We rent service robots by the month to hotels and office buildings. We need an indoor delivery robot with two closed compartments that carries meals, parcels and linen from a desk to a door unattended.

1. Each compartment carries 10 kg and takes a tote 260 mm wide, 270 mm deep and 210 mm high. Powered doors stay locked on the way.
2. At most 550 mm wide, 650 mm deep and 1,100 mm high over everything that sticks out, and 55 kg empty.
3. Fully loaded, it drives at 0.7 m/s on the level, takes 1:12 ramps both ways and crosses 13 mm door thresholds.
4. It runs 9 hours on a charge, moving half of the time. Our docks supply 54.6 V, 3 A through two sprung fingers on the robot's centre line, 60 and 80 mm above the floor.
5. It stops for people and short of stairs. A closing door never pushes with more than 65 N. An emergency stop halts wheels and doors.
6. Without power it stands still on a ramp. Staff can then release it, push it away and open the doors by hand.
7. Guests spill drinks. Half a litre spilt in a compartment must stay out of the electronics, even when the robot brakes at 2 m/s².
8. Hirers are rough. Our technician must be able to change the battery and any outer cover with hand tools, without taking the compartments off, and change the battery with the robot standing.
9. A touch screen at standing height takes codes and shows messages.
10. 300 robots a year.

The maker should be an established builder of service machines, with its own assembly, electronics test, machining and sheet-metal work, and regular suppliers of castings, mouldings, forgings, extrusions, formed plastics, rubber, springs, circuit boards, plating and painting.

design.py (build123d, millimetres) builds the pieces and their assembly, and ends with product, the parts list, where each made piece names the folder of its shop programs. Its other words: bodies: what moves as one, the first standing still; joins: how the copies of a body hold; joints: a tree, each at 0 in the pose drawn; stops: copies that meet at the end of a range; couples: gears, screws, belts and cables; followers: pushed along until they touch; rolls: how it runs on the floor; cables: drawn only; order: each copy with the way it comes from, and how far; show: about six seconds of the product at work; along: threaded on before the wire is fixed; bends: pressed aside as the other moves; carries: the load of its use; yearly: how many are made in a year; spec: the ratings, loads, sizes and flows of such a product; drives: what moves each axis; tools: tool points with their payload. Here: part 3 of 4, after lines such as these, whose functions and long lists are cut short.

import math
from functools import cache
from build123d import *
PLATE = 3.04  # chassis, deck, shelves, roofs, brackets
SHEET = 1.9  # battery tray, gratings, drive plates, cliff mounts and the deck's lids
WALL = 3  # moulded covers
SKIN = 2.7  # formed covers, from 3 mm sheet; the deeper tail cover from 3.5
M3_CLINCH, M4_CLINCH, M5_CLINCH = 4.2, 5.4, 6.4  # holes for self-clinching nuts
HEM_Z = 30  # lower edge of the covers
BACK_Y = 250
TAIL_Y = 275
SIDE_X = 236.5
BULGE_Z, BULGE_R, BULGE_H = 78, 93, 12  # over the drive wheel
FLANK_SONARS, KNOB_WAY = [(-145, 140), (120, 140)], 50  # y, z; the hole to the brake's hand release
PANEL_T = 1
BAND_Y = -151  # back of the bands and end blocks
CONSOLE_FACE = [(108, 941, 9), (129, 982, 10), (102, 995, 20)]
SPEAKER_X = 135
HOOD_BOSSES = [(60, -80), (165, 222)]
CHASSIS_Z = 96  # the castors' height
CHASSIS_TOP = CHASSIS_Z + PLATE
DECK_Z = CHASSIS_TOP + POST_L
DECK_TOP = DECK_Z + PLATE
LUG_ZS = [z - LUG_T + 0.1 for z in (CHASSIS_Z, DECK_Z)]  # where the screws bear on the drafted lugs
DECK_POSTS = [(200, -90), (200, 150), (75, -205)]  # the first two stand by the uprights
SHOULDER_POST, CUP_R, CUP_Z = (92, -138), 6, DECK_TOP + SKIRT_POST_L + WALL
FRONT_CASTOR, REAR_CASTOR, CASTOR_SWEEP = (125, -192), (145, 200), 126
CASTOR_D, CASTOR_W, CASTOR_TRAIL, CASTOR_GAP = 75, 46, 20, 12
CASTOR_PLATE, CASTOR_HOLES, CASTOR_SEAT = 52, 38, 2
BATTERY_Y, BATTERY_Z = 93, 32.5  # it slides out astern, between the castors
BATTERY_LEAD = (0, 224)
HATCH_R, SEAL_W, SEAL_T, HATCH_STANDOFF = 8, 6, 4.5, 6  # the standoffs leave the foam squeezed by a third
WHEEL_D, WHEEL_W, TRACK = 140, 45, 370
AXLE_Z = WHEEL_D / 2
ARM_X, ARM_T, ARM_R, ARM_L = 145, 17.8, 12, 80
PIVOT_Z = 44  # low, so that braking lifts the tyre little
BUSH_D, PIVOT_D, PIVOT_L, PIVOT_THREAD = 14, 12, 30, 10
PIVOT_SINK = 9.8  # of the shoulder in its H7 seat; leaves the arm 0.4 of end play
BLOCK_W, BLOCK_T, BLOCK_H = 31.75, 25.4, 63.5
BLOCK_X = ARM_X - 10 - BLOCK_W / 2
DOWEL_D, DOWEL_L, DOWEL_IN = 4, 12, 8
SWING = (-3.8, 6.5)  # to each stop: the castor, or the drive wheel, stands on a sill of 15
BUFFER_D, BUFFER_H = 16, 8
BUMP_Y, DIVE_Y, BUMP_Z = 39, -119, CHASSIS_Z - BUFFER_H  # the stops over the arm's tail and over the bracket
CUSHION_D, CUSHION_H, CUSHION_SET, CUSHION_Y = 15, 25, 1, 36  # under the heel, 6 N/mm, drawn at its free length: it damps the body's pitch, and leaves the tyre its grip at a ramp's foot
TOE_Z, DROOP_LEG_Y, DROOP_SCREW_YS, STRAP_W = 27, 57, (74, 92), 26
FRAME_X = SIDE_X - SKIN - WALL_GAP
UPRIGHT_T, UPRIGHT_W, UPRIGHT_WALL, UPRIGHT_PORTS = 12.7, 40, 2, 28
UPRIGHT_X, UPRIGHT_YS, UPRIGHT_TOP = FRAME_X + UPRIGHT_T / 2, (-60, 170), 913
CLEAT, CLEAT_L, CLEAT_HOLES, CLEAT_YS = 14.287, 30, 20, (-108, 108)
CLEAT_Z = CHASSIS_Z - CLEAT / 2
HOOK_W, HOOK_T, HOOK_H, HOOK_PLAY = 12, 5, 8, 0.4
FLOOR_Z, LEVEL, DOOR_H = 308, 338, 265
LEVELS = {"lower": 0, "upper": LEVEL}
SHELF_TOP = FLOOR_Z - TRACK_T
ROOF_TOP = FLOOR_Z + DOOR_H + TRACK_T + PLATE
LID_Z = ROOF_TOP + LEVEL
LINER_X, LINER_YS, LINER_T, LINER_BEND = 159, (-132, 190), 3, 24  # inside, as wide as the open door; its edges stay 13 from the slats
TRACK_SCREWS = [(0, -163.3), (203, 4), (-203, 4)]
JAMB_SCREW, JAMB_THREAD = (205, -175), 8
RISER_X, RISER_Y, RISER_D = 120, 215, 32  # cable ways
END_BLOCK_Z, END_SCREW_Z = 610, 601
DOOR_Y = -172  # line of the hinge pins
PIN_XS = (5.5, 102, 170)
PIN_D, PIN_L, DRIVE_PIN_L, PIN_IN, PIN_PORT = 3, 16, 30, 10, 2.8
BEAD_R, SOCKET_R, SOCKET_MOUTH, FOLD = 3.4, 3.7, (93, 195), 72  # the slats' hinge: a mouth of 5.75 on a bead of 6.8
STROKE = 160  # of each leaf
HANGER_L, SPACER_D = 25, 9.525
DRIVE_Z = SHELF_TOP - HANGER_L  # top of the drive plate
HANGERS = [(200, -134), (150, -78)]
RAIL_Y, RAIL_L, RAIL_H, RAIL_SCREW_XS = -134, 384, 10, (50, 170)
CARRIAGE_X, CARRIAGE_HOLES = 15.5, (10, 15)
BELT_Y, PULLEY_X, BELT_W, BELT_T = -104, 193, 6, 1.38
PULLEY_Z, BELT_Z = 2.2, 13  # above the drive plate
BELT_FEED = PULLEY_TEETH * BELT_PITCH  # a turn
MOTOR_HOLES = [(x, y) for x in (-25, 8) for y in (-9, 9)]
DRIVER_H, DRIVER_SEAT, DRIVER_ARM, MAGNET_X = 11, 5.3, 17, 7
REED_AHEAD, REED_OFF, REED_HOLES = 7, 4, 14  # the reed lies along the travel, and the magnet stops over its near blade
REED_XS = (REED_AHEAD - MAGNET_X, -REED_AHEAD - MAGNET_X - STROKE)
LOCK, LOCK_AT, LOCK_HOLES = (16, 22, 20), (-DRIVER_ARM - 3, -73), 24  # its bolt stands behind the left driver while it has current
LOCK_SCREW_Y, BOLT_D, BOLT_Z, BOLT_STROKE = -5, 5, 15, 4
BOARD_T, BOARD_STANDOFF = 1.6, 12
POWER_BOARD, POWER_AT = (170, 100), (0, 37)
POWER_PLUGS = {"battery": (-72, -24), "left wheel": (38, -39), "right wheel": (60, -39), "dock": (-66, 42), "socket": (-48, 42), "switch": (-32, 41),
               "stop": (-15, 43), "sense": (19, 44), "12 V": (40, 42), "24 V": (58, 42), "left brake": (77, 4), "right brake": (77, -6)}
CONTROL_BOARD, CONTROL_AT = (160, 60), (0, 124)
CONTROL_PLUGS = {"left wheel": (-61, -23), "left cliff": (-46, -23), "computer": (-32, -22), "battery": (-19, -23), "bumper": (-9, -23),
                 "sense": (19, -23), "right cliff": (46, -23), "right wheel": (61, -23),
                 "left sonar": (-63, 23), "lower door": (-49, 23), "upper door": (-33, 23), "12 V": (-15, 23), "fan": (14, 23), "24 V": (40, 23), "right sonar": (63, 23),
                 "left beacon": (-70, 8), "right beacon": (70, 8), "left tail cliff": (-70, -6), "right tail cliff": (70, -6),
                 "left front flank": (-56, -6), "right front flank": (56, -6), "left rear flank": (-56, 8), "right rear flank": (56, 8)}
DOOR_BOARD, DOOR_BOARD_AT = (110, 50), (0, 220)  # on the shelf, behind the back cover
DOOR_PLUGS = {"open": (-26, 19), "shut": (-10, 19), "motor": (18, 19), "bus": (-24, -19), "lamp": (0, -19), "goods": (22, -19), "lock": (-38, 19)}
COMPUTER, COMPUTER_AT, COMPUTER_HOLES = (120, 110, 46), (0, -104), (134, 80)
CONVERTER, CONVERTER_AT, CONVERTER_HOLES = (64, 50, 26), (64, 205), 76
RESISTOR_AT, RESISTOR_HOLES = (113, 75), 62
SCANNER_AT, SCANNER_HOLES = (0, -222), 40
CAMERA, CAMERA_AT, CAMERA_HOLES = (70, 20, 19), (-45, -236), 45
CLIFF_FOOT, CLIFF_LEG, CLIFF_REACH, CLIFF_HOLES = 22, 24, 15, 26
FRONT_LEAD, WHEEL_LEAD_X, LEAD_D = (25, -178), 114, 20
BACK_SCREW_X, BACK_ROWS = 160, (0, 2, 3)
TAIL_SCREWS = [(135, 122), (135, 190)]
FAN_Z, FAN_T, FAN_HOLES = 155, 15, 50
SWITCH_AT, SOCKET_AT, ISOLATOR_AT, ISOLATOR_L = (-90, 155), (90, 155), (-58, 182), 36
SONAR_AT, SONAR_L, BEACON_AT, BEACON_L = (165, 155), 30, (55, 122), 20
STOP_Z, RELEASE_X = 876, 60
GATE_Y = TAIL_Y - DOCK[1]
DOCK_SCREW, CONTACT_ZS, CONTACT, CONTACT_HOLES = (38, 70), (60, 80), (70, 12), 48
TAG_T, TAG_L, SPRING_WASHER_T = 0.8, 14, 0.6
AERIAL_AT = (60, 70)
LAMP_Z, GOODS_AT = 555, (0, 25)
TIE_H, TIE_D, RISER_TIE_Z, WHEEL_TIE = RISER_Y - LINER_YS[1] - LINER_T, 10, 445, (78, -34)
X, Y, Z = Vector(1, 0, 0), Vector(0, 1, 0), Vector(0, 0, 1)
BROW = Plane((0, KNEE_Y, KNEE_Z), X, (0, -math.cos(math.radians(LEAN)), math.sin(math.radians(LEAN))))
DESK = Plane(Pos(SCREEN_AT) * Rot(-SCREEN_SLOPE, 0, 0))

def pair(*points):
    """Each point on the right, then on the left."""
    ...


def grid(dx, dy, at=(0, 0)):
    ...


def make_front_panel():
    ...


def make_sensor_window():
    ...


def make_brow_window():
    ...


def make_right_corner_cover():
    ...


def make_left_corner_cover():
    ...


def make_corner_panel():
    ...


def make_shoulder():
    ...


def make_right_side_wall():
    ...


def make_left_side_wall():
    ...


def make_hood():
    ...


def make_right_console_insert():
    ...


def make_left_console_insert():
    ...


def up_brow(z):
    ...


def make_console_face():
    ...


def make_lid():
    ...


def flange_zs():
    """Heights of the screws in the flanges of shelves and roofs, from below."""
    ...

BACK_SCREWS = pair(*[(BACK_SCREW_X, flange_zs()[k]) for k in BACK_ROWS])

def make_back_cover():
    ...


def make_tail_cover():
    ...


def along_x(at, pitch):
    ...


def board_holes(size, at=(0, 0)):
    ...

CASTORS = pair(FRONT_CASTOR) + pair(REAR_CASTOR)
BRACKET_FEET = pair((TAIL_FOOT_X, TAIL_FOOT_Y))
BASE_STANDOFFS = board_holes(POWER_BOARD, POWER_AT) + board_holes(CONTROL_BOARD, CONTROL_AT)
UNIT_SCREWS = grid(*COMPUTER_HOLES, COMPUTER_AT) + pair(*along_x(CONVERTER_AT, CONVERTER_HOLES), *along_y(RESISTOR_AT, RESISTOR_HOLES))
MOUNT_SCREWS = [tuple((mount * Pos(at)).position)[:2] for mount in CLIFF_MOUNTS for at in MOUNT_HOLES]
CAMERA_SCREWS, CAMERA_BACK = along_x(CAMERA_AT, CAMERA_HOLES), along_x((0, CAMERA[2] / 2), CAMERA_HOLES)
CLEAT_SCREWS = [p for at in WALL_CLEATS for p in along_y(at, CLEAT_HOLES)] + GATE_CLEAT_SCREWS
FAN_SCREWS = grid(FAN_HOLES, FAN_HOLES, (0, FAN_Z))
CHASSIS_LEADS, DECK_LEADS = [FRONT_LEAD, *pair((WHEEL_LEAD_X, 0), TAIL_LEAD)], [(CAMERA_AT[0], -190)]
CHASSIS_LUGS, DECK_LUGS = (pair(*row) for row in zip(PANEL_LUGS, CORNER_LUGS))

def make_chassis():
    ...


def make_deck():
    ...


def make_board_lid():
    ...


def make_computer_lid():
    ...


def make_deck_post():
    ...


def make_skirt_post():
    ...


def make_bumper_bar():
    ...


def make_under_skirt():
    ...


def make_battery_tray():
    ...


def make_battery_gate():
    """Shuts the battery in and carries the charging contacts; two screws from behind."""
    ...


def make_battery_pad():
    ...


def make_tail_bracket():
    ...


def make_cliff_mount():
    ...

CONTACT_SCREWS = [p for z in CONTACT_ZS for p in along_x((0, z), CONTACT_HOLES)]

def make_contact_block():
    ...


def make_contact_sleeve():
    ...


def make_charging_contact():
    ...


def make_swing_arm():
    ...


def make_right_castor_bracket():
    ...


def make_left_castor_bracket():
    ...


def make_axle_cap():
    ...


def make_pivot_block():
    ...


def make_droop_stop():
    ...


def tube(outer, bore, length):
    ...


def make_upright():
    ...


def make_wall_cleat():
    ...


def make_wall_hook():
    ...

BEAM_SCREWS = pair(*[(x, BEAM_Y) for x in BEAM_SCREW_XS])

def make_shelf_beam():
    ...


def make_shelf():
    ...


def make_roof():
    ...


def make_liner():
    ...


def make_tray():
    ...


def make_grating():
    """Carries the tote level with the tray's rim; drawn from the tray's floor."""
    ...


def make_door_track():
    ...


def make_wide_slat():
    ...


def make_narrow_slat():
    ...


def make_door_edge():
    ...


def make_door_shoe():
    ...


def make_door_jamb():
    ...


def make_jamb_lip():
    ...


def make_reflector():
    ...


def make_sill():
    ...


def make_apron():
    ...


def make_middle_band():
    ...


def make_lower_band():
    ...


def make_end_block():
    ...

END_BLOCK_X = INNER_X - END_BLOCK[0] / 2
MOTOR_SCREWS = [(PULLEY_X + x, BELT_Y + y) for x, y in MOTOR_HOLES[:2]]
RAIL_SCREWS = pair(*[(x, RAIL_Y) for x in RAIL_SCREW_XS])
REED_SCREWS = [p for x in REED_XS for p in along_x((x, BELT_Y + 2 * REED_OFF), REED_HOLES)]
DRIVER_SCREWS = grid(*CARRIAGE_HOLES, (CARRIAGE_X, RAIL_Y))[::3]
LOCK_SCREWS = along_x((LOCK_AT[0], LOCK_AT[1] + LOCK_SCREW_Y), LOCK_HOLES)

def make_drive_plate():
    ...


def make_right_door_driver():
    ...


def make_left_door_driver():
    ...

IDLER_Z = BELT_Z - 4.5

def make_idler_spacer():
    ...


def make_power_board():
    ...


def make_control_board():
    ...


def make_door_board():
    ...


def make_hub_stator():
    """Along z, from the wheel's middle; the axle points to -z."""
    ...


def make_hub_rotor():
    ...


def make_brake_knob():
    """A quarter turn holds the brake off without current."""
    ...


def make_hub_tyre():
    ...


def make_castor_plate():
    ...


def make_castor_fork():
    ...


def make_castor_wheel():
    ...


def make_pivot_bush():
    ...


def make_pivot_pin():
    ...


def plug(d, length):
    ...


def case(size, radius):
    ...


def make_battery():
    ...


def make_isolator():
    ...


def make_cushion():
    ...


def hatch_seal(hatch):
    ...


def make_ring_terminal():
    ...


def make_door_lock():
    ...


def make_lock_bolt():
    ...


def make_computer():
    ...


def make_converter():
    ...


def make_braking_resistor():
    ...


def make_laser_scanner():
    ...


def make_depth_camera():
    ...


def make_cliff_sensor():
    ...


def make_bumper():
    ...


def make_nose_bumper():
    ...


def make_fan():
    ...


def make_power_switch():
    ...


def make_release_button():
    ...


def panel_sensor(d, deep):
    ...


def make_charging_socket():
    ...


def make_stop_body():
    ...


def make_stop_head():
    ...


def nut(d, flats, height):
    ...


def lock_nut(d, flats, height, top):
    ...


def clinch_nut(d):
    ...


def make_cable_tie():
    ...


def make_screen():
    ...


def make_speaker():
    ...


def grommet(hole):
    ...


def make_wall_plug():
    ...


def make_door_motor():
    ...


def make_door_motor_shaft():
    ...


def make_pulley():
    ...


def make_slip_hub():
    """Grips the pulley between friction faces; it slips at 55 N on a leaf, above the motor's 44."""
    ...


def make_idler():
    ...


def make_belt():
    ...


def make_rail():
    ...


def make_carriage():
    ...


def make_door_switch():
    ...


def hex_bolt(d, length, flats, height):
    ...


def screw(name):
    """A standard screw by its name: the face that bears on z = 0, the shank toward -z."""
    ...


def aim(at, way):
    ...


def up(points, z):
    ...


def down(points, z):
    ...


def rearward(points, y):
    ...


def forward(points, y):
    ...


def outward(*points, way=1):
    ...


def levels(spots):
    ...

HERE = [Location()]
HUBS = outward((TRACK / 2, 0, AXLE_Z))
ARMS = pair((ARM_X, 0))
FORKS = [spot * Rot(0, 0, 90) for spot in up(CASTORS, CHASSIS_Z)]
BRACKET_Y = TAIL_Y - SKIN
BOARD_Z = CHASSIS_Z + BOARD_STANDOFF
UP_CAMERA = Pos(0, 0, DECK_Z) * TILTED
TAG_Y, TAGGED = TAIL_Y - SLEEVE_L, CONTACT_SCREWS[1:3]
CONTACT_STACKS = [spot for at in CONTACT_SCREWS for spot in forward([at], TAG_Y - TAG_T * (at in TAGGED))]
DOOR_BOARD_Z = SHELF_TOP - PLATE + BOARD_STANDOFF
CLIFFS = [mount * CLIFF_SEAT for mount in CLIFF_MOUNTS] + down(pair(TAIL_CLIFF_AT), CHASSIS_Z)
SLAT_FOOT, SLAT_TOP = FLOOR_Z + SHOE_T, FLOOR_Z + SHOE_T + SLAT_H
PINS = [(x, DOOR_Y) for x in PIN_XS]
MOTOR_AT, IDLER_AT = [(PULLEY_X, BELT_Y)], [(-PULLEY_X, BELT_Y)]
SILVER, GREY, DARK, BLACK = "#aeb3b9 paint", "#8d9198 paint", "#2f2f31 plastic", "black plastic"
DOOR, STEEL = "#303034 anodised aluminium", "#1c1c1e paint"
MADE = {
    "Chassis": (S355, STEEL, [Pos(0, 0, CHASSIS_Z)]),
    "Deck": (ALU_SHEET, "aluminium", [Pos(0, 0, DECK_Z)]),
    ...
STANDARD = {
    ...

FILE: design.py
    "Base standoff": ("STANDOFF M3x12", up(BASE_STANDOFFS, CHASSIS_Z)),
    "Board screw": ("ISO7380 M3x6", up(BASE_STANDOFFS, BOARD_Z + BOARD_T)),
    "Unit screw": ("ISO7380 M3x6", up(UNIT_SCREWS, CHASSIS_TOP + 3)),
    "Scanner screw": ("ISO7380 M4x8", down(along_x(SCANNER_AT, SCANNER_HOLES), CHASSIS_Z)),
    "Camera screw": ("ISO7380 M3x8", down(CAMERA_SCREWS, DECK_Z) + [UP_CAMERA * spot for spot in rearward(CAMERA_BACK, CAMERA[1] / 2 + PLATE)]),
    "Cliff screw": ("ISO7380 M3x6", [sensor * spot for sensor in CLIFFS for spot in up(along_x((0, 0), CLIFF_HOLES), 3)]),
    "Mount screw": ("ISO7380 M3x6", up(MOUNT_SCREWS, DECK_TOP)),
    "Bracket screw": ("ISO7380 M5x10", up(BRACKET_FEET, CHASSIS_TOP + PLATE)),
    "Dock screw": ("ISO7380 M4x12", forward(pair(DOCK_SCREW), GATE_Y - PLATE)),
    "Contact screw": ("ISO10642 M3x25", rearward(CONTACT_SCREWS, TAIL_Y + PLATE)),
    "Contact nut": ("ISO10511 M3", [spot * Pos(0, 0, SPRING_WASHER_T) for spot in CONTACT_STACKS]),
    "Fan screw": ("ISO10642 M3x25", rearward(FAN_SCREWS, BRACKET_Y)),
    "Fan nut": ("ISO10511 M3", forward(FAN_SCREWS, BRACKET_Y - PLATE - FAN_T)),
    "Lug screw": ("ISO7380 M4x8", down(CHASSIS_LUGS, LUG_ZS[0]) + down(DECK_LUGS, LUG_ZS[1])),
    "Shoulder screw": ("ISO7380 M5x12", up(pair(SHOULDER_POST), CUP_Z)),
    "Track screw": ("ISO10642 M3x10", levels(down(TRACK_SCREWS, SHELF_TOP - PLATE) + up(TRACK_SCREWS, ROOF_TOP))),
    "Jamb screw": ("ISO10642 M3x16", levels(down(pair(JAMB_SCREW), SHELF_TOP - PLATE) + up(pair(JAMB_SCREW), ROOF_TOP))),
    "Lower pin": ("ISO2338 3x16", levels(down(pair(*PINS[1:]), SLAT_FOOT + PIN_IN))),
    "Upper pin": ("ISO2338 3x16", levels(up(pair(*PINS), SLAT_TOP - PIN_IN))),
    "Drive standoff": ("STANDOFF M4x25", levels(down(pair(*HANGERS), SHELF_TOP))),
    "Drive screw": ("ISO7380 M4x8", levels(down(pair(*HANGERS), DRIVE_Z - SHEET))),
    "Door standoff": ("STANDOFF M3x12", levels(up(board_holes(DOOR_BOARD, DOOR_BOARD_AT), SHELF_TOP - PLATE))),
    "Door board screw": ("ISO7380 M3x6", levels(up(board_holes(DOOR_BOARD, DOOR_BOARD_AT), DOOR_BOARD_Z + BOARD_T))),
    "Motor screw": ("ISO7380 M3x6", levels(up(MOTOR_SCREWS, DRIVE_Z))),
    "Set screw": ("ISO4026 M4x6", levels([aim((PULLEY_X + 8.5, BELT_Y, DRIVE_Z + BELT_Z - 8), X)])),
    "Idler screw": ("ISO4017 M4x25", levels(up(IDLER_AT, DRIVE_Z + IDLER_Z + 9))),
    "Idler nut": ("ISO10511 M4", levels(down(IDLER_AT, DRIVE_Z - SHEET))),
    "Rail screw": ("ISO4762 M3x8", levels(up(RAIL_SCREWS, DRIVE_Z + 3))),
    "Driver screw": ("ISO4762 M3x8", levels(up(pair(*DRIVER_SCREWS), DRIVE_Z + RAIL_H + DRIVER_SEAT))),
    "Switch screw": ("ISO7380 M3x10", levels(up(REED_SCREWS, DRIVE_Z + 6))),
    "Lock screw": ("ISO7380 M3x8", levels(up(LOCK_SCREWS, DRIVE_Z + 3))),
    "Door magnet": ("MAGNET 6x3", levels(up([(-MAGNET_X, BELT_Y)], DRIVE_Z + RAIL_H))),
    "Block screw": ("TAPPING 4.2x13", rearward(pair((END_BLOCK_X, END_SCREW_Z)), BAND_Y + SHEET)),
    "Frame screw": ("ISO7380 M5x8", outward(*[(FRAME_X + UPRIGHT_WALL, y, z) for z in flange_zs() for y in UPRIGHT_YS])),
    "Beam screw": ("ISO10642 M3x10", levels(up(BEAM_SCREWS, SHELF_TOP))),
    "Cleat screw": ("ISO7380 M3x20", down(CLEAT_SCREWS, CHASSIS_Z - CLEAT)),
    "Wall screw": ("ISO7380 M4x12", outward(*[(SIDE_X, y, CLEAT_Z) for y in CLEAT_YS])),
    "Hood screw": ("TAPPING 3.5x16", down(pair(*HOOD_BOSSES), LID_Z - PLATE)),
    "Back screw": ("ISO7380 M4x8", rearward(BACK_SCREWS, BACK_Y)),
    "Tail screw": ("ISO7380 M4x8", rearward(pair(*TAIL_SCREWS), TAIL_Y)),
}


def unit(name, material, finish, grams, **more):
    return {"bought": name, "material": material, "finish": finish, "grams": grams, **more}


def tapped(d, points, span):
    return [{"male": False, "d": d, "pitch": {3: 0.5, 4: 0.7}[d], "from": [x, y, span[0]], "to": [x, y, span[1]]} for x, y in points]


def thread(d, pitch, span, male=True):
    return [{"male": male, "d": d, "pitch": pitch, "from": [0, 0, span[0]], "to": [0, 0, span[1]]}]


HUB = "hub servo motor 140 mm, 48 V 5.5 A, 8.5 N m, with spring-applied brake 6 N m and its hand release, magnetic encoder and CANopen drive"
CASTOR = "twin-wheel robot castor 75 with polyurethane treads, offset 20, plate 52 x 52, 60 kg"
CLUTCH = "timing pulley GT2, 40 teeth, 6 mm belt, on a slip hub set to 0.7 N m, bore 6"
SOLENOID = "solenoid bolt 24 V 1.2 W, continuous duty, stroke 4, 0.5 N, drawn back by its spring"
WORM = "worm gear motor 24 V 0.25 A, 60 rpm, 0.28 N m, 46 x 32, shaft 6 mm, with Hall encoder"
IDLER = "toothed idler GT2, 40 teeth, on two ball bearings, bore 4"
GUIDE = "profile rail miniature 9, 384 long, with two carriages"
STOP = "emergency stop button 22 mm, 40 mm head, 2 NC, short body"
SWITCH = "latching push switch 19 mm, 60 V 5 A"
SOCKET = "charging socket GX16, 2 poles, 7 A"
TIE = unit("cable tie 3.6 on a self-adhesive stand-off mount 19 x 19", "PA6", "white plastic", 2.5)
SONAR = unit("ultrasonic range sensor M18, 5 V, wide beam", "PBT", BLACK, 14, threads=thread(18, 1, (0, -14)))
SONAR_NUT = unit("panel nut M18 x 1", "PA6", BLACK, 1, threads=thread(18, 1, (0, 4), False))
CAMERA_THREADS = tapped(3, along_x((0, 0), CAMERA_HOLES), (0, 7)) + [
    {"male": False, "d": 3, "pitch": 0.5, "from": [x, CAMERA[1] / 2, z], "to": [x, CAMERA[1] / 2 - 7, z]} for x, z in CAMERA_BACK]
SMALL_GROMMET = unit("open grommet for a 20 hole", "rubber", "black rubber", 2, flexible=True)
LARGE_GROMMET = unit("open grommet for a 32 hole", "rubber", "black rubber", 3, flexible=True)

# name: unit, places
UNITS = {
    "Hub stator": (unit(HUB, "steel", "steel", 1850), HUBS),
    "Hub rotor": (unit(HUB, "aluminium", STEEL, 1300), HUBS),
    "Tyre": (unit(HUB, "polyurethane", "black rubber", 250), HUBS),
    "Brake knob": (unit(HUB, "PA6", "red plastic", 8), HUBS),
    "Castor plate": (unit(CASTOR, "steel", "zinc steel", 116), up(CASTORS, CHASSIS_Z)),
    "Castor fork": (unit(CASTOR, "steel", "zinc steel", 120), FORKS),
    "Castor wheel": (unit(CASTOR, "polyurethane", "dark grey plastic", 60), [fork * twin for fork in FORKS for twin in (Location(), Pos(2 * CASTOR_TRAIL, 0) * Rot(0, 0, 180))]),
    "Pivot bush": (unit("flanged plain bush 12 x 14 x 9, flange 20, plastic", "PA6", "dark grey plastic", 0.8),
                   [aim((x + side * ARM_T / 2, -ARM_L, PIVOT_Z), X * side) for x, _ in ARMS for side in (1, -1)]),
    "Pivot pin": (unit("shoulder screw 12 x 30, M10, ISO 7379, 12.9", "alloy steel 12.9", "blackened steel", 49, threads=thread(PIVOT_THREAD, 1.5, (-3, -16))),
                  outward((BLOCK_X + BLOCK_W / 2 - PIVOT_SINK, -ARM_L, PIVOT_Z))),
    "Arm buffer": (unit("self-adhesive rubber stop 16 x 8", "rubber", "black rubber", 2),
                   up(pair((FRONT_CASTOR[0], DIVE_Y), (ARM_X, BUMP_Y)), BUMP_Z)),
    "Arm cushion": (unit("cellular polyurethane buffer 15 x 25, 6 N/mm, stud M4", "foam", "#d8c690 plastic", 8, threads=thread(4, 0.7, (0, -4))), up(pair((ARM_X, CUSHION_Y)), TOE_Z)),
    "Battery": (unit("lithium-ion battery 48 V 15 Ah with protection board, thermistor and CAN charge gauge", "ABS", "blue plastic", 4400), [Pos(0, BATTERY_Y, BATTERY_Z)]),
    "Isolator": (unit("push-pull circuit breaker 30 A, 72 V DC, neck M12", "PBT", BLACK, 35, threads=thread(12, 1, (0, 7))), rearward([ISOLATOR_AT], BRACKET_Y - PLATE)),
    "Isolator nut": (unit("thin panel nut M12 x 1", "brass", "nickel", 2, threads=thread(12, 1, (0, 3), False)), rearward([ISOLATOR_AT], BRACKET_Y)),
    "Ring terminal": (unit("crimped ring terminal 1 mm2, M3", "copper", "nickel", 0.5),
                      [spot * Rot(0, 0, 180 * (x > 0)) for (x, _), spot in zip(TAGGED, forward(TAGGED, TAG_Y))]),
    "Contact washer": (unit("conical spring washer DIN 6796 for M3, drawn flat", "spring steel", "zinc steel", 0.1), CONTACT_STACKS),
    "Board lid seal": (unit("self-adhesive closed-cell EPDM foam tape 6 x 4.5, 730 long", "foam", "black rubber", 3), [Pos(0, 0, DECK_TOP)]),
    "Computer lid seal": (unit("self-adhesive closed-cell EPDM foam tape 6 x 4.5, 555 long", "foam", "black rubber", 2), [Pos(0, 0, DECK_TOP)]),
    "Computer": (unit("fanless computer 12 V 20 W with inertial unit, Wi-Fi, 4G and long-range radio", "aluminium", "dark grey paint", 750), up([COMPUTER_AT], CHASSIS_TOP)),
    "Door converter": (unit("DC-DC converter 48 V to 24 V 3 A", "aluminium", "aluminium", 170), up(pair(CONVERTER_AT)[:1], CHASSIS_TOP)),

    "Logic converter": (unit("DC-DC converter 48 V to 12 V 5 A", "aluminium", "aluminium", 170), up(pair(CONVERTER_AT)[1:], CHASSIS_TOP)),
    "Braking resistor": (unit("aluminium-clad resistor 15 ohm 50 W", "aluminium", "brass", 35), up(pair(RESISTOR_AT), CHASSIS_TOP)),
    "Laser scanner": (unit("laser scanner, class 1, 25 m, 12 V 3 W", "aluminium", BLACK, 200, threads=tapped(4, along_x((0, 0), SCANNER_HOLES), (0, 8))), up([SCANNER_AT], CHASSIS_TOP)),
    "Depth camera": (unit("stereo depth camera, 87 x 58 degrees, USB 5 V 2 W", "aluminium", BLACK, 55, threads=CAMERA_THREADS), [Pos(*CAMERA_AT, DECK_TOP), UP_CAMERA]),
    "Cliff sensor": (unit("infrared time-of-flight cliff sensor 5 V, range 1 m", "ABS", BLACK, 5), CLIFFS),
    "Tail sonar": (SONAR, rearward(pair(SONAR_AT), BRACKET_Y)),
    "Sonar nut": (SONAR_NUT, forward(pair(SONAR_AT), BRACKET_Y - PLATE)),
    "Flank sonar": (SONAR, outward(*[(SIDE_X, *at) for at in FLANK_SONARS])),
    "Flank nut": (SONAR_NUT, outward(*[(SIDE_X - SKIN, *at) for at in FLANK_SONARS], way=-1)),
    "Beacon receiver": (unit("infrared dock beacon receiver M12, 5 V", "PC", BLACK, 5, threads=thread(12, 1, (0, -14))), rearward(pair(BEACON_AT), BRACKET_Y)),
    "Beacon nut": (unit("panel nut M12 x 1", "PA6", BLACK, 0.5, threads=thread(12, 1, (0, 4), False)), forward(pair(BEACON_AT), BRACKET_Y - PLATE)),
    "Bumper": (unit("self-adhesive hollow switching edge 10 x 15, 460 long, 2 to switch, 7 overtravel, wired through to a second edge", "rubber EPDM", "black rubber", 50), [Pos(0, 0, HEM_Z)]),
    "Nose bumper": (unit("self-adhesive hollow switching edge 10 x 15, 295 long, 2 to switch, 7 overtravel, with 8k2 end resistor", "rubber EPDM", "black rubber", 32), HERE),
    "Fan": (unit("axial fan 60 x 60 x 15, 12 V 1.5 W, with filter", "PBT", BLACK, 40), forward([(0, FAN_Z)], BRACKET_Y - PLATE)),
    "Power switch": (unit(SWITCH, "stainless steel", "stainless steel", 22, threads=thread(19, 1, (0, -14))), rearward([SWITCH_AT], BRACKET_Y)),
    "Power switch nut": (unit("panel nut M19 x 1", "brass", "nickel", 4, threads=thread(19, 1, (0, 3), False)), forward([SWITCH_AT], BRACKET_Y - PLATE)),
    "Charging socket": (unit(SOCKET, "zinc", "nickel", 12, threads=thread(16, 1, (0, -14))), rearward([SOCKET_AT], BRACKET_Y)),
    "Socket nut": (unit("panel nut M16 x 1", "brass", "nickel", 3, threads=thread(16, 1, (0, 3), False)), forward([SOCKET_AT], BRACKET_Y - PLATE)),
    "Stop button": (unit(STOP, "PA6", "yellow plastic", 25, threads=thread(22, 1, (0, -14))), rearward([(0, STOP_Z)], BACK_Y)),
    "Stop head": (unit(STOP, "PA6", "red plastic", 10), rearward([(0, STOP_Z)], BACK_Y)),
    "Stop nut": (unit("panel nut M22 x 1", "PA6", BLACK, 2, threads=thread(22, 1, (0, 4), False)), forward([(0, STOP_Z)], BACK_Y - SKIN)),
    "Release button": (unit("momentary push button 16 mm, 60 V 1 A", "stainless steel", "stainless steel", 12, threads=thread(16, 1, (0, -14))), rearward([(RELEASE_X, STOP_Z)], BACK_Y)),
    "Release nut": (unit("panel nut M16 x 1", "brass", "nickel", 3, threads=thread(16, 1, (0, 3), False)), forward([(RELEASE_X, STOP_Z)], BACK_Y - SKIN)),
    "Screen": (unit("touch screen 7 inch, 12 V 4 W, with audio amplifier and adhesive cover lens", "PC", "#0b0d12 plastic", 320), [DESK.location]),
    "Speaker": (unit("enclosed loudspeaker 4 ohm 3 W with adhesive gasket", "ABS", BLACK, 20), [DESK.location * spot for spot in down(pair((SPEAKER_X, 0)), -WALL)]),
    "Aerial": (unit("self-adhesive Wi-Fi, 4G and 900 MHz aerial 50 x 12", "ABS", BLACK, 35), up([AERIAL_AT], LID_Z)),
    "Crown lamp": (unit("self-adhesive LED indicator 5 V 0.1 W", "PC", "white plastic", 0.3), [BROW.location * Pos(0, up_brow(CONSOLE_FACE[-1][1] - 3), PANEL_T)]),
    "Compartment lamp": (unit("self-adhesive LED bar 24 V 2 W", "PC", "white plastic", 20), levels(forward([(0, LAMP_Z)], LINER_YS[1]))),
    "Goods sensor": (unit("self-adhesive time-of-flight presence sensor 5 V, 8 x 8 zones, 90 degrees", "ABS", BLACK, 5), levels(down([GOODS_AT], ROOF_TOP - PLATE))),
    "Grommet": (LARGE_GROMMET, levels([spot for z in (SHELF_TOP, ROOF_TOP) for spot in up(pair((RISER_X, RISER_Y)), z)])),
    "Battery grommet": (LARGE_GROMMET, up([BATTERY_LEAD], CHASSIS_TOP)),
    "Chassis grommet": (SMALL_GROMMET, up(CHASSIS_LEADS, CHASSIS_TOP)),
    "Deck grommet": (SMALL_GROMMET, up(DECK_LEADS, DECK_TOP)),
    "Wall plug": (unit("blind grommet for a 50 hole", "rubber", "grey rubber", 7, flexible=True), outward((SIDE_X + BULGE_H, 0, AXLE_Z))),
    "Riser tie": (TIE, levels(rearward(pair((RISER_X, RISER_TIE_Z)), RISER_Y - TIE_H))),
    "Wheel lead tie": (TIE, down(pair(WHEEL_TIE), DECK_Z)),
    "Drive pin": (unit("hardened dowel pin 3 m6 x 30, steel, ISO 8734", "hardened steel, 60 HRC", "ground steel", 1.7), levels(down(pair(PINS[0]), SLAT_FOOT + PIN_IN))),
    "Door motor": (unit(WORM, "zinc alloy", "zinc alloy", 155, threads=tapped(3, MOTOR_HOLES, (0, -5))), levels(up(MOTOR_AT, DRIVE_Z - SHEET))),
    "Door motor shaft": (unit(WORM, "steel", "steel", 8), levels(up(MOTOR_AT, DRIVE_Z - SHEET))),
    "Pulley": (unit(CLUTCH, "aluminium", "aluminium", 9), levels(up(MOTOR_AT, DRIVE_Z + BELT_Z))),
    "Slip hub": (unit(CLUTCH, "steel", "steel", 20,
                      threads=[{"male": False, "d": 4, "pitch": 0.7, "from": [3, 0, -8], "to": [9, 0, -8]}]), levels(up(MOTOR_AT, DRIVE_Z + BELT_Z))),
    "Door lock": (unit(SOLENOID, "steel", "zinc steel", 28), levels(up([LOCK_AT], DRIVE_Z))),
    "Lock bolt": (unit(SOLENOID, "steel", "steel", 3), levels(up([LOCK_AT], DRIVE_Z))),
    "Idler": (unit(IDLER, "aluminium", "aluminium", 11), levels(up(IDLER_AT, DRIVE_Z + BELT_Z))),
    "Idler race": (unit(IDLER, "steel", "steel", 2), levels(up(IDLER_AT, DRIVE_Z + IDLER_Z))),
    "Belt": (unit("timing belt round-tooth 2 mm, 6 wide, endless, 852 long, 426 teeth", "rubber", "black rubber", 6, flexible=True), levels(up([(0, BELT_Y)], DRIVE_Z + BELT_Z))),
    "Rail": (unit(GUIDE, "bearing steel", "ground steel", 146), levels(up([(0, RAIL_Y)], DRIVE_Z))),
    "Carriage": (unit(GUIDE, "bearing steel", "ground steel", 16, threads=tapped(3, grid(*CARRIAGE_HOLES), (RAIL_H, RAIL_H - 3.2))), levels(up(pair((CARRIAGE_X, RAIL_Y)), DRIVE_Z))),
    "Door switch": (unit("reed switch in a flanged case 23 x 14 x 6", "PA6", BLACK, 4), levels(up([(x, BELT_Y + REED_OFF) for x in REED_XS], DRIVE_Z))),
}

PLACES = {name: entry[-1] for name, entry in {**MADE, **STANDARD, **UNITS}.items()}


def copies(name, shape=None):
    shape = screw(STANDARD[name][0]) if shape is None else shape
    return [place * shape for place in PLACES[name]]


if __name__ == "__main__":
    assembly = Compound(children=[
        *copies("Chassis", make_chassis()),  # Chassis
        *copies("Deck", make_deck()),  # Deck
        *copies("Deck post", make_deck_post()),  # Deck post
        *copies("Skirt post", make_skirt_post()),  # Skirt post
        *copies("Under skirt", make_under_skirt()),  # Under skirt
        *copies("Battery tray", make_battery_tray()),  # Battery tray
        *copies("Battery pad", make_battery_pad()),  # Battery pad
        *copies("Tail bracket", make_tail_bracket()),  # Tail bracket
        *copies("Contact block", make_contact_block()),  # Contact block
        *copies("Charging contact", make_charging_contact()),  # Charging contact
        *copies("Swing arm", make_swing_arm()),  # Swing arm
        *copies("Axle cap", make_axle_cap()),  # Axle cap
        *copies("Pivot block", make_pivot_block()),  # Pivot block
        *copies("Right castor bracket", make_right_castor_bracket()),  # Right castor bracket
        *copies("Left castor bracket", make_left_castor_bracket()),  # Left castor bracket
        *copies("Bumper bar", make_bumper_bar()),  # Bumper bar
        *copies("Upright", make_upright()),  # Upright
        *copies("Shelf", make_shelf()),  # Shelf
        *copies("Shelf beam", make_shelf_beam()),  # Shelf beam
        *copies("Roof", make_roof()),  # Roof
        *copies("Liner", make_liner()),  # Liner
        *copies("Tray", make_tray()),  # Tray
        *copies("Grating", make_grating()),  # Grating
        *copies("Door track", make_door_track()),  # Door track
        *copies("Wide slat", make_wide_slat()),  # Wide slat
        *copies("Narrow slat", make_narrow_slat()),  # Narrow slat
        *copies("Door shoe", make_door_shoe()),  # Door shoe
        *copies("Door jamb", make_door_jamb()),  # Door jamb
        *copies("Reflector", make_reflector()),  # Reflector
        *copies("Sill", make_sill()),  # Sill
        *copies("Header", make_sill()),  # Header
        *copies("Middle band", make_middle_band()),  # Middle band
        *copies("Lower band", make_lower_band()),  # Lower band
        *copies("End block", make_end_block()),  # End block
        *copies("Drive plate", make_drive_plate()),  # Drive plate
        *copies("Right door driver", make_right_door_driver()),  # Right door driver
        *copies("Left door driver", make_left_door_driver()),  # Left door driver
        *copies("Idler spacer", make_idler_spacer()),  # Idler spacer
        *copies("Front panel", make_front_panel()),  # Front panel
        *copies("Sensor window", make_sensor_window()),  # Sensor window
        *copies("Brow window", make_brow_window()),  # Brow window
        *copies("Right corner cover", make_right_corner_cover()),  # Right corner cover
        *copies("Left corner cover", make_left_corner_cover()),  # Left corner cover
        *copies("Corner panel", make_corner_panel()),  # Corner panel
        *copies("Shoulder", make_shoulder()),  # Shoulder
        *copies("Right side wall", make_right_side_wall()),  # Right side wall
        *copies("Left side wall", make_left_side_wall()),  # Left side wall
        *copies("Wall cleat", make_wall_cleat()),  # Wall cleat
        *copies("Wall hook", make_wall_hook()),  # Wall hook
        *copies("Back cover", make_back_cover()),  # Back cover
        *copies("Tail cover", make_tail_cover()),  # Tail cover
        *copies("Lid", make_lid()),  # Lid
        *copies("Hood", make_hood()),  # Hood
        *copies("Console face", make_console_face()),  # Console face
        *copies("Right console insert", make_right_console_insert()),  # Right console insert
        *copies("Left console insert", make_left_console_insert()),  # Left console insert
        *copies("Power board", make_power_board()),  # Power board
        *copies("Control board", make_control_board()),  # Control board
        *copies("Door board", make_door_board()),  # Door board
        *copies("Droop stop", make_droop_stop()),  # Droop stop
        *copies("Cliff mount", make_cliff_mount()),  # Cliff mount
        *copies("Shoulder post", make_skirt_post()),  # Shoulder post
        *copies("Jamb lip", make_jamb_lip()),  # Jamb lip
        *copies("Door edge", make_door_edge()),  # Door edge
        *copies("Apron", make_apron()),  # Apron
        *copies("Battery gate", make_battery_gate()),  # Battery gate
        *copies("Gate cleat", make_wall_cleat()),  # Gate cleat
        *copies("Contact sleeve", make_contact_sleeve()),  # Contact sleeve
        *copies("Board lid", make_board_lid()),  # Board lid
        *copies("Computer lid", make_computer_lid()),  # Computer lid
        *copies("Chassis nut", clinch_nut(5)),  # Chassis nut
        *copies("Castor nut", clinch_nut(5)),  # Castor nut
        *copies("Foot nut", clinch_nut(5)),  # Foot nut
        *copies("Droop nut", clinch_nut(5)),  # Droop nut
        *copies("Lug nut", clinch_nut(4)),  # Lug nut
        *copies("Frame nut", clinch_nut(5)),  # Frame nut
        *copies("Back nut", clinch_nut(4)),  # Back nut
        *copies("Tail nut", clinch_nut(4)),  # Tail nut
        *copies("Drive nut", clinch_nut(3)),  # Drive nut
        *copies("Castor screw"),  # Castor screw
        *copies("Cap screw"),  # Cap screw
        *copies("Rocker screw"),  # Rocker screw
        *copies("Pivot screw"),  # Pivot screw
        *copies("Pivot dowel", plug(DOWEL_D, DOWEL_L)),  # Pivot dowel
        *copies("Droop screw"),  # Droop screw
        *copies("Battery screw"),  # Battery screw
        *copies("Gate screw"),  # Gate screw
        *copies("Post screw"),  # Post screw
        *copies("Deck screw"),  # Deck screw
        *copies("Upright screw"),  # Upright screw
        *copies("Skirt screw"),  # Skirt screw
        *copies("Hatch standoff", tube(M3_CLINCH, 3, HATCH_STANDOFF)),  # Hatch standoff
        *copies("Hatch screw"),  # Hatch screw
        *copies("Base standoff", tube(M3_CLINCH, 3, BOARD_STANDOFF)),  # Base standoff
        *copies("Board screw"),  # Board screw
        *copies("Unit screw"),  # Unit screw
        *copies("Scanner screw"),  # Scanner screw
        *copies("Camera screw"),  # Camera screw
        *copies("Cliff screw"),  # Cliff screw
        *copies("Mount screw"),  # Mount screw
        *copies("Bracket screw"),  # Bracket screw
        *copies("Dock screw"),  # Dock screw
        *copies("Contact screw"),  # Contact screw
        *copies("Contact nut", lock_nut(3, 5.5, 2.4, 4)),  # Contact nut
        *copies("Fan screw"),  # Fan screw
        *copies("Fan nut", lock_nut(3, 5.5, 2.4, 4)),  # Fan nut
        *copies("Lug screw"),  # Lug screw
        *copies("Shoulder screw"),  # Shoulder screw
        *copies("Track screw"),  # Track screw
        *copies("Jamb screw"),  # Jamb screw
        *copies("Drive pin", plug(PIN_D, DRIVE_PIN_L)),  # Drive pin
        *copies("Lower pin", plug(PIN_D, PIN_L)),  # Lower pin
        *copies("Upper pin", plug(PIN_D, PIN_L)),  # Upper pin
        *copies("Drive standoff", tube(7.1, 4, HANGER_L)),  # Drive standoff
        *copies("Drive screw"),  # Drive screw
        *copies("Door standoff", tube(M3_CLINCH, 3, BOARD_STANDOFF)),  # Door standoff
        *copies("Door board screw"),  # Door board screw
        *copies("Motor screw"),  # Motor screw
        *copies("Set screw"),  # Set screw
        *copies("Idler screw", hex_bolt(4, 25, 7, 2.8)),  # Idler screw
        *copies("Idler nut", lock_nut(4, 7, 3.2, 5)),  # Idler nut
        *copies("Rail screw"),  # Rail screw
        *copies("Driver screw"),  # Driver screw
        *copies("Switch screw"),  # Switch screw
        *copies("Lock screw"),  # Lock screw
        *copies("Door magnet", plug(6, 3)),  # Door magnet
        *copies("Block screw"),  # Block screw
        *copies("Frame screw"),  # Frame screw
        *copies("Beam screw"),  # Beam screw
        *copies("Cleat screw"),  # Cleat screw
        *copies("Wall screw"),  # Wall screw
        *copies("Hood screw"),  # Hood screw
        *copies("Back screw"),  # Back screw
        *copies("Tail screw"),  # Tail screw
        *copies("Hub stator", make_hub_stator()),  # Hub stator
        *copies("Hub rotor", make_hub_rotor()),  # Hub rotor
        *copies("Tyre", make_hub_tyre()),  # Tyre
        *copies("Brake knob", make_brake_knob()),  # Brake knob
        *copies("Castor plate", make_castor_plate()),  # Castor plate
        *copies("Castor fork", make_castor_fork()),  # Castor fork
        *copies("Castor wheel", make_castor_wheel()),  # Castor wheel
        *copies("Pivot bush", make_pivot_bush()),  # Pivot bush
        *copies("Pivot pin", make_pivot_pin()),  # Pivot pin
        *copies("Arm buffer", plug(BUFFER_D, BUFFER_H)),  # Arm buffer
        *copies("Arm cushion", make_cushion()),  # Arm cushion
        *copies("Battery", make_battery()),  # Battery
        *copies("Isolator", make_isolator()),  # Isolator
        *copies("Isolator nut", nut(12, 15, 3)),  # Isolator nut
        *copies("Ring terminal", make_ring_terminal()),  # Ring terminal
        *copies("Contact washer", tube(7, 3.2, SPRING_WASHER_T)),  # Contact washer
        *copies("Board lid seal", hatch_seal("board")),  # Board lid seal
        *copies("Computer lid seal", hatch_seal("computer")),  # Computer lid seal
        *copies("Computer", make_computer()),  # Computer
        *copies("Door converter", make_converter()),  # Door converter
        *copies("Logic converter", make_converter()),  # Logic converter
        *copies("Braking resistor", make_braking_resistor()),  # Braking resistor
        *copies("Laser scanner", make_laser_scanner()),  # Laser scanner
        *copies("Depth camera", make_depth_camera()),  # Depth camera
        *copies("Cliff sensor", make_cliff_sensor()),  # Cliff sensor
        *copies("Tail sonar", panel_sensor(18, SONAR_L)),  # Tail sonar
        *copies("Sonar nut", nut(18, 24, 4)),  # Sonar nut
        *copies("Flank sonar", panel_sensor(18, SONAR_L)),  # Flank sonar
        *copies("Flank nut", nut(18, 24, 4)),  # Flank nut
        *copies("Beacon receiver", panel_sensor(12, BEACON_L)),  # Beacon receiver
        *copies("Beacon nut", nut(12, 17, 4)),  # Beacon nut
        *copies("Bumper", make_bumper()),  # Bumper
        *copies("Nose bumper", make_nose_bumper()),  # Nose bumper
        *copies("Fan", make_fan()),  # Fan
        *copies("Power switch", make_power_switch()),  # Power switch
        *copies("Power switch nut", nut(19, 22, 3)),  # Power switch nut
        *copies("Charging socket", make_charging_socket()),  # Charging socket
        *copies("Socket nut", nut(16, 19, 3)),  # Socket nut
        *copies("Stop button", make_stop_body()),  # Stop button
        *copies("Stop head", make_stop_head()),  # Stop head
        *copies("Stop nut", nut(22, 27, 4)),  # Stop nut
        *copies("Release button", make_release_button()),  # Release button
        *copies("Release nut", nut(16, 19, 3)),  # Release nut
        *copies("Screen", make_screen()),  # Screen
        *copies("Speaker", make_speaker()),  # Speaker
        *copies("Aerial", plug(50, 12)),  # Aerial
        *copies("Crown lamp", case((12, 7, 1.5), 3)),  # Crown lamp
        *copies("Compartment lamp", case((150, 14, 8), 3)),  # Compartment lamp
        *copies("Goods sensor", case((20, 14, 8), 2)),  # Goods sensor
        *copies("Grommet", grommet(RISER_D)),  # Grommet
        *copies("Battery grommet", grommet(RISER_D)),  # Battery grommet
        *copies("Chassis grommet", grommet(LEAD_D)),  # Chassis grommet
        *copies("Deck grommet", grommet(LEAD_D)),  # Deck grommet
        *copies("Wall plug", make_wall_plug()),  # Wall plug
        *copies("Riser tie", make_cable_tie()),  # Riser tie
        *copies("Wheel lead tie", make_cable_tie()),  # Wheel lead tie
        *copies("Door motor", make_door_motor()),  # Door motor
        *copies("Door motor shaft", make_door_motor_shaft()),  # Door motor shaft
        *copies("Pulley", make_pulley()),  # Pulley
        *copies("Slip hub", make_slip_hub()),  # Slip hub
        *copies("Door lock", make_door_lock()),  # Door lock
        *copies("Lock bolt", make_lock_bolt()),  # Lock bolt
        *copies("Idler", make_idler()),  # Idler
        *copies("Idler race", tube(7, 4.1, 9)),  # Idler race
        *copies("Belt", make_belt()),  # Belt
        *copies("Rail", make_rail()),  # Rail
        *copies("Carriage", make_carriage()),  # Carriage
        *copies("Door switch", make_door_switch()),  # Door switch
    ])


# How it moves

SIDES = {"right": 1, "left": -1}
LEAVES = {"right": "door", "left": "left leaf"}  # a door's axis is its right leaf's travel


def names(*pieces, part=0, of=1):
    """The copies of these pieces, or one of their equal shares."""
    shares = [(piece, len(PLACES[piece]) // of) for piece in pieces]
    return [f"{piece}-{part * count + k + 1}" for piece, count in shares for k in range(count)]


def joined(pieces, to, how):
    return [[piece, to, how] for piece in pieces]


def hinge(name, on, at, axis, **more):
    return {"name": name, "type": "hinge", "on": on, "moves": name, "at": at, "axis": axis, **more}


def put(what, way=Z, travel=40):
    return {"put": [what] if isinstance(what, str) else what, "from": way, "travel": travel}


def group(name, steps, way, travel):
    return [{"group": name, "steps": steps}, put("@" + name, way, travel)]


bodies, joints, joins, stops, couples, followers, bends, drives, wheels = {"frame": []}, [], [], [], [], [], [], [], []

for k, (side, sign) in enumerate(SIDES.items()):
    arm, wheel, n = f"{side} arm", f"{side} wheel", k + 1
    bracket = f"{side.title()} castor bracket-1"
    bodies[arm] = [*names("Swing arm", "Pivot bush", "Hub stator", "Brake knob", "Axle cap", "Cap screw", "Rocker screw", "Castor nut", part=k, of=2),
                   bracket, *names("Castor plate", "Castor screw", part=k, of=4)]
    joins += joined(names("Castor nut", part=k, of=2), bracket, "press")
    bodies[wheel] = [f"Hub rotor-{n}", f"Tyre-{n}"]
    joints += [hinge(arm, "frame", [sign * ARM_X, -ARM_L, PIVOT_Z], X, range=list(SWING)), hinge(wheel, arm, [sign * TRACK / 2, 0, AXLE_Z], X)]
    for pressed, seat in (("Pivot bush", "Swing arm"), ("Pivot dowel", "Pivot block"), ("Droop nut", "Droop stop")):
        joins += joined(names(pressed, part=k, of=2), f"{seat}-{n}", "press")
    stops += [{"joint": arm, "at": at, "between": [piece, buffer]} for at, piece, buffer in zip(SWING, (bracket, f"Swing arm-{n}"), names("Arm buffer", part=k, of=2))]
    bends.append([f"Arm cushion-{n}", f"Swing arm-{n}"])
    drives.append({"joint": wheel, "by": [f"Hub stator-{n}", f"Hub rotor-{n}"], "rated": 8.5, "peak": 25.5, "speed": 320 * 6, "brake": True})
    wheels.append([wheel, f"Tyre-{n}"])

for k, ((x, y), carrier) in enumerate(zip(CASTORS, ("right arm", "left arm", "frame", "frame"))):
    swivel = f"castor {k + 1}"
    bodies[swivel] = [f"Castor fork-{k + 1}"]
    joints.append(hinge(swivel, carrier, [x, y, CHASSIS_Z], Z))
    for side, copy in zip(reversed(SIDES), names("Castor wheel", part=k, of=4)):
        wheel = f"{swivel} {side} wheel"
        bodies[wheel] = [copy]
        joints.append(hinge(wheel, swivel, [x, y + CASTOR_TRAIL, CASTOR_D / 2], X))
        wheels.append([wheel, copy])

for k, (level, lift) in enumerate(LEVELS.items()):
    door, shaft, idler, n, z = f"{level} door", f"{level} pulley", f"{level} idler", k + 1, DRIVE_Z + lift
    pulley, belt, track, top_track = names("Pulley", "Belt", "Door track", part=k, of=2)
    bodies[shaft], bodies[idler] = [f"Door motor shaft-{n}", f"Slip hub-{n}", pulley, f"Set screw-{n}"], [f"Idler-{n}"]
    joints += [hinge(shaft, "frame", [PULLEY_X, BELT_Y, z], Z), hinge(idler, "frame", [-PULLEY_X, BELT_Y, z + BELT_Z], Z)]
    couples += [{"follows": shaft, "drive": door, "ratio": 360 / BELT_FEED, "between": [pulley, f"Right door driver-{n}"], "belt": belt},
                {"follows": f"{level} left leaf", "drive": shaft, "ratio": BELT_FEED / 360, "between": [f"Left door driver-{n}", pulley], "belt": belt},
                {"follows": idler, "drive": shaft, "between": [f"Idler-{n}", pulley], "belt": belt}]
    drives.append({"joint": door, "by": [f"Door motor-{n}", f"Door motor shaft-{n}"], "rated": 22, "peak": 44, "speed": BELT_FEED})
    lock = f"{level} lock"
    bodies[lock] = [f"Lock bolt-{n}"]
    joints.append({"name": lock, "type": "slide", "on": "frame", "moves": lock, "at": [*LOCK_AT, z + BOLT_Z], "axis": -Y, "range": [0, BOLT_STROKE]})
    drives.append({"joint": lock, "by": [f"Door lock-{n}", f"Lock bolt-{n}"], "rated": 0.5, "peak": 0.5, "speed": 80})
    for j, (side, sign) in enumerate(SIDES.items()):
        leaf, m = f"{level} {LEAVES[side]}", 2 * k + j
        wide, narrow = f"{level} {side} wide slat", f"{level} {side} narrow slat"
        shoes, lower, upper = (names(piece, part=m, of=4) for piece in ("Door shoe", "Lower pin", "Upper pin"))
        driver, wide_pins, narrow_pins = f"{side.title()} door driver-{n}", [f"Drive pin-{m + 1}", lower[0], *upper[:2]], [lower[1], upper[2]]
        bodies[leaf] = [driver, *names("Carriage", "Driver screw", part=m, of=4), *[f"Door magnet-{n}"] * (sign < 0)]
        bodies[wide], bodies[narrow] = [f"Wide slat-{m + 1}", f"Door edge-{m + 1}", *wide_pins, *shoes[:4]], [f"Narrow slat-{m + 1}", *narrow_pins, *shoes[4:]]
        joins += joined(wide_pins, bodies[wide][0], "press") + joined(narrow_pins, bodies[narrow][0], "press")
        joints += [{"name": leaf, "type": "slide", "on": "frame", "moves": leaf, "at": [sign * CARRIAGE_X, RAIL_Y, z + RAIL_H], "axis": X * sign, "range": [0, STROKE]},
                   hinge(wide, leaf, [sign * PIN_XS[0], DOOR_Y, FLOOR_Z + lift], Z * sign, range=[0, 70]),
                   hinge(narrow, wide, [sign * PIN_XS[1], DOOR_Y, FLOOR_Z + lift], Z * sign, range=[0, FOLD])]
        followers += [{"joint": joint, "between": [shoe, top_track], "pushed": True} for joint, shoe in ((wide, shoes[3]), (narrow, shoes[5]))]
        stops += [{"joint": leaf, "at": at, "between": [wide_pins[0], track]} for at in (0, STROKE)]
    shelf, grommets = f"Shelf-{n}", names("Grommet", part=k, of=2)
    joins += [*joined(names("Drive standoff", "Door standoff", part=k, of=2), shelf, "press"), [f"Tray-{n}", shelf, "rests"], [f"Grating-{n}", f"Tray-{n}", "rests"],
              *joined(grommets[:2], shelf, "snap"), *joined(grommets[2:], f"Roof-{n}", "snap"), [f"Door magnet-{n}", f"Left door driver-{n}", "glue"],
              [f"Liner-{n}", shelf, "glue"],  # bedded in silicone, which fills the tabs' slots
              [f"Sill-{n}", shelf, "glue"], [f"Apron-{n}", f"Sill-{n}", "glue"], [f"Goods sensor-{n}", f"Roof-{n}", "glue"],
              *joined([f"Compartment lamp-{n}", *names("Riser tie", part=k, of=2)], f"Liner-{n}", "glue"),
              *joined(names("Drive nut", part=k, of=2), f"Drive plate-{n}", "press")]

WALL_HOOKS = {side: names("Wall hook", part=k, of=2) for k, side in enumerate(SIDES)}
FLANGE_NUTS = {plate: names("Frame nut", part=row, of=4) + (names("Back nut", part=BACK_ROWS.index(row), of=3) if row in BACK_ROWS else [])
               for row, plate in enumerate(("Shelf-1", "Roof-1", "Shelf-2", "Roof-2"))}

for sheet, clinched in {"Chassis-1": names("Base standoff", "Chassis nut", "Foot nut") + names("Lug nut", of=2), "Deck-1": names("Lug nut", part=1, of=2) + names("Hatch standoff"),
                        "Tail bracket-1": names("Tail nut"), **FLANGE_NUTS}.items():
    joins += joined(clinched, sheet, "press")
joins += joined(names("Chassis grommet", "Battery grommet"), "Chassis-1", "snap") + joined(names("Deck grommet"), "Deck-1", "snap")
joins += [[blank, f"{side.title()} side wall-1", "snap"] for blank, side in zip(names("Wall plug"), SIDES)]

for carrier, stuck in {
    "Chassis-1": names("Arm buffer"), "Deck-1": names("Wheel lead tie", "Board lid seal", "Computer lid seal"),
    "Battery-1": names("Battery pad"), "Bumper bar-1": ["Bumper-1"],
    "Front panel-1": ["Sensor window-1", "Brow window-1", "Nose bumper-1"], "Right corner cover-1": ["Corner panel-1"], "Left corner cover-1": ["Corner panel-2"],
    **{f"{side.title()} side wall-1": WALL_HOOKS[side] for side in SIDES},
    "Drive plate-1": ["Lower band-1"], "Drive plate-2": ["Middle band-1"], "Roof-1": ["Header-1"], "Roof-2": ["Aerial-1"],
    "Hood-1": names("Right console insert", "Left console insert", "Console face", "Screen", "Speaker"), "Console face-1": ["Crown lamp-1"],
    **{under: [over] for under, over in zip(names("Door jamb", "Jamb lip", "Wide slat"), names("Jamb lip", "Reflector", "Door edge"))},
}.items():
    joins += joined(stuck, carrier, "glue")


# Order of assembly

def wheel_steps(k, side):
    n, out, bushes = k + 1, X * SIDES[side], names("Pivot bush", part=k, of=2)
    arm = [put(f"Swing arm-{n}"), put(bushes[0], X), put(bushes[1], -X), put(f"Pivot block-{n}", -out), put(f"Pivot pin-{n}", out, 60), put(names("Pivot dowel", part=k, of=2)),
           put(names("Hub stator", "Hub rotor", "Tyre", "Brake knob", part=k, of=2)), put(f"Axle cap-{n}"), put(names("Cap screw", part=k, of=2)),
           *with_blocks(f"{side} bracket", f"{side.title()} castor bracket-1", names("Castor nut", part=k, of=2), Z, Z), put(names("Rocker screw", part=k, of=2))]
    droop = [put(f"Droop stop-{n}"), put(names("Droop nut", part=k, of=2), -Z), put(f"Arm cushion-{n}", Z, 80)]
    return [*group(f"{side} wheel", arm, -Z, 90), put(names("Pivot screw", part=k, of=2)),
            *group(f"{side} droop stop", droop, -Z, 100), put(names("Droop screw", part=k, of=2))]


def leaf_steps(m):
    shoes = names("Door shoe", part=m, of=4)
    return group(f"leaf {m + 1}", [put(f"Wide slat-{m + 1}"), put(f"Narrow slat-{m + 1}", Z, 270), put(names("Drive pin", "Lower pin", part=m, of=4), -Z),
                                   put(names("Upper pin", part=m, of=4)), put(shoes[::2], -Z), put(shoes[1::2]), put(f"Door edge-{m + 1}", X if m % 2 else -X)], Z, 300)


def flanged_steps(plate):
    nuts = FLANGE_NUTS[plate]
    return [put(plate), *[put(nuts[2 * j:2 * j + 2], way) for j, way in enumerate((-X, X, -Y)) if nuts[2 * j:]]]


def compartment_steps(k, level):
    def own(*pieces):
        return names(*pieces, part=k, of=2)

    tracks, grommets = own("Door track"), own("Grommet")
    front = [put("Middle band-1", -Y), put(names("End block"), -Y), put(names("Block screw"), Y)] if k else [put("Lower band-1", -Y)]
    drive = [put(own("Drive plate")), put(own("Drive nut"), -Z), *front, put(own("Door motor", "Door motor shaft"), -Z), put(own("Motor screw")),
             put(own("Rail", "Carriage")), put(own("Rail screw")), put(own("Door switch", "Door lock", "Lock bolt")), put(own("Switch screw", "Lock screw")),
             put(own("Slip hub", "Pulley")), put(own("Set screw"), X), put(own("Idler spacer")), put(own("Idler race", "Idler")), put(own("Idler screw")),
             put(own("Idler nut"), -Z), {"put": own("Belt"), "in_place": "wound"},  # the endless belt is laid on with the idler slid in
             put(own("Right door driver")), *group(f"{level} left driver", [put(own("Left door driver")), put(own("Door magnet"), -Z)], Z, 40), put(own("Driver screw"))]
    console = [put("Hood-1"), put(["Right console insert-1", "Left console insert-1"], -Z, 80), put("Console face-1", BROW.z_dir), put("Crown lamp-1", BROW.z_dir),
               put("Screen-1", DESK.z_dir), put(names("Speaker"), -Z, 60)]
    crown = [put(["Lid-1", "Aerial-1"]), *group("console", console, Z, 60), put(names("Hood screw"), -Z)] if k else [put("Header-1", -Y)]
    roof = [*flanged_steps(f"Roof-{k + 1}"), put(grommets[2:]), put([tracks[1], *own("Goods sensor")], -Z), put(own("Door jamb"), -Z),
            put(names("Track screw", "Jamb screw", part=2 * k + 1, of=4)), *crown, *[put(lip, way) for lip, way in zip(own("Jamb lip"), (-X, X))]]
    box_steps = [*flanged_steps(f"Shelf-{k + 1}"), put(own("Drive standoff")), put(own("Door standoff", "Shelf beam"), -Z), put(own("Beam screw")),
                 put(grommets[:2]), put(tracks[0]), put(names("Track screw", part=2 * k, of=4), -Z), put(own("Door board")), put(own("Door board screw")),
                 put(own("Liner")), put(own("Tray"), Z, 300), put(own("Grating"), Z, 300), put(own("Compartment lamp"), -Y), put(own("Riser tie"), Y, 60),
                 *leaf_steps(2 * k), *leaf_steps(2 * k + 1), *group(f"{level} roof", roof, Z, 300), put(names("Jamb screw", part=2 * k, of=4), -Z),
                 put(own("Sill"), -Y), put(own("Reflector"), -Y), *group(f"{level} drive", drive, -Z, 60), put(own("Drive screw"), -Z), put(own("Apron"), -Y)]
    return group(f"{level} compartment", box_steps, Z, 400)


def tower_steps():
    """The uprights are laid against the compartments from the sides; the deck's slots then take them where they stand."""
    view = -Plane(UP_CAMERA).y_dir
    deck = [put("Deck-1"), put(names("Hatch standoff"), -Z), put(names("Lug nut", part=1, of=2) + names("Deck grommet", "Board lid seal", "Computer lid seal")),
            put("Depth camera-1"), put("Depth camera-2", view), put(names("Camera screw", part=1, of=2), -view),
            put(names("Camera screw", of=2) + names("Wheel lead tie", "Cliff mount", "Deck post"), -Z),
            put(names("Board lid", "Computer lid")), put(names("Mount screw", "Deck screw", "Hatch screw"))]
    for k, sensor in enumerate(CLIFFS[:2]):
        deck += [put(names(piece, part=k, of=4), Plane(sensor).z_dir) for piece in ("Cliff sensor", "Cliff screw")]
    return [*compartment_steps(0, "lower"), put(names("Upright", of=2), X), put(frame_screws(0, 0), X),
            *compartment_steps(1, "upper"), put(frame_screws(1, 0), X),
            put(names("Upright", part=1, of=2), -X), put(frame_screws(0, 1) + frame_screws(1, 1), -X),
            *group("deck", deck, -Z, 60), put(names("Upright screw")[:-2], -Z, 100)]


def frame_screws(level, side):
    return names("Frame screw", part=2 * side + level, of=4)


def with_blocks(name, carrier, blocks, side_of_blocks, way):
    return group(name, [put(carrier), put(blocks, side_of_blocks)], way, 80)


def wall_steps(k, side):
    """The wall is offered low, pushed up into its hooks, and screwed from the side."""
    out = X * SIDES[side]
    wall = [put(f"{side.title()} side wall-1"), put(names("Flank sonar", "Wall plug", part=k, of=2), out), put(WALL_HOOKS[side] + names("Flank nut", part=k, of=2), -out)]
    return [{"group": f"{side} wall", "steps": wall}, {"put": [f"@{side} wall"], "path": [Z * -(HOOK_H + 2), out * 80]}, put(names("Wall screw", part=k, of=2), out)]

order = [
    put("Chassis-1"), put(names("Base standoff", "Foot nut"), -Z), put(names("Chassis nut") + names("Lug nut", of=2)),
    put(names("Arm buffer", "Skirt post", "Wall cleat", "Gate cleat"), -Z), put(names("Cleat screw"), -Z),
    put(names("Chassis grommet", "Battery grommet")), put(names("Post screw")[2 * len(DECK_POSTS):]),
    *wheel_steps(0, "right"), *wheel_steps(1, "left"),
    *[put(names("Castor plate", "Castor fork", "Castor wheel", part=k, of=4), -Z, 100) for k in range(4)],
    *[{"put": names("Castor screw")[k::4], "path": [Z * -10, X * x, Z * -100]} for k, (x, y) in enumerate(grid(CASTOR_HOLES, CASTOR_HOLES))],
    *group("tail", [put("Tail bracket-1"), put(names("Tail nut"), -Y), put(["Fan-1", "Isolator-1"], -Y), put(names("Fan screw", "Isolator nut"), Y), put(names("Fan nut"), -Y),
                    put(names("Power switch", "Charging socket", "Tail sonar", "Beacon receiver"), Y),
                    put(names("Power switch nut", "Socket nut", "Sonar nut", "Beacon nut"), -Y)], Z, 40), put(names("Bracket screw")),
    put(names("Computer", "Door converter", "Logic converter", "Braking resistor", "Power board", "Control board", "Laser scanner"), Z, 110),
    put(names("Unit screw", "Board screw")), put(names("Cliff sensor", part=1, of=2), -Z), put(names("Scanner screw") + names("Cliff screw", part=1, of=2), -Z),
    put("Battery tray-1", -Z, 100), put(names("Battery screw"), -Z),
    *group("tower", tower_steps(), Z, 120), put(names("Post screw")[:2 * len(DECK_POSTS)], -Z, 100),
    *group("shoulder", [put("Shoulder-1"), put(names("Shoulder post"), -Z), put(names("Shoulder screw"))], -Y, 160), put(names("Upright screw")[-2:], -Z, 200),
    *with_blocks("front", "Front panel-1", ["Sensor window-1", "Brow window-1", "Nose bumper-1"], -Y, -Y),
    *with_blocks("right corner", "Right corner cover-1", "Corner panel-1", -Y, -Y), *with_blocks("left corner", "Left corner cover-1", "Corner panel-2", -Y, -Y),
    put(names("Lug screw"), -Z, 200),
    *group("battery", [put("Battery-1"), put(names("Battery pad"))], Y, 320),
    *group("gate", [put("Contact block-1"), put(names("Contact sleeve"), -Y), put(names("Charging contact"), Y), put(names("Contact screw"), Y),
                    *[put(names(piece), -Y, 60) for piece in ("Ring terminal", "Contact washer", "Contact nut", "Battery gate", "Dock screw")]], Y, 80),
    put(names("Gate screw"), Y),
    put("Tail cover-1", Y, 60), put(names("Tail screw"), Y),
    *group("back", [put("Back cover-1"), put(names("Stop button", "Stop head", "Release button"), Y, 50), put(names("Stop nut", "Release nut"), -Y, 50)], Y, 60),
    put(names("Back screw"), Y),
    put("Under skirt-1", -Z, 80), *with_blocks("bumper", "Bumper bar-1", "Bumper-1", -Y, -Z), put(names("Skirt screw"), -Z),
    *wall_steps(0, "right"), *wall_steps(1, "left"),
]


# Harness

def lead(d, *corners, colour="black", start="frame"):
    """A cable through its corners, each bent at 3.5 diameters."""
    points = [Vector(p) for p in corners]
    ways = [(b - a).normalized() for a, b in zip(points, points[1:])]
    through = [[start, points[0], ways[0]]]
    for p, before, after in zip(points[1:], ways, ways[1:]):
        reach = 3.5 * d * math.tan(math.radians(before.get_angle(after)) / 2)
        body = start if len(through) == 1 else "frame"
        through += [[body, p - before * reach, before], [body, p + after * reach, after]]
    return {"d": d, "finish": f"{colour} rubber", "through": [*through, ["frame", points[-1], ways[-1]]]}


def rise(at, plug_at, z, board_z=BOARD_Z + BOARD_T):
    """From a plug on a board, square to it, to the height at which the cable runs."""
    x, y = at[0] + plug_at[0], at[1] + plug_at[1]
    return [(x, y, board_z), (x, y, z)]


def power(plug_name, z, dx=0, dy=0):
    return rise((POWER_AT[0] + dx, POWER_AT[1] + dy), POWER_PLUGS[plug_name], z)


def control(plug_name, z):
    return rise(CONTROL_AT, CONTROL_PLUGS[plug_name], z)


def door_plug(plug_name, z, lift):
    return rise(DOOR_BOARD_AT, DOOR_PLUGS[plug_name], z + lift, DOOR_BOARD_Z + BOARD_T + lift)
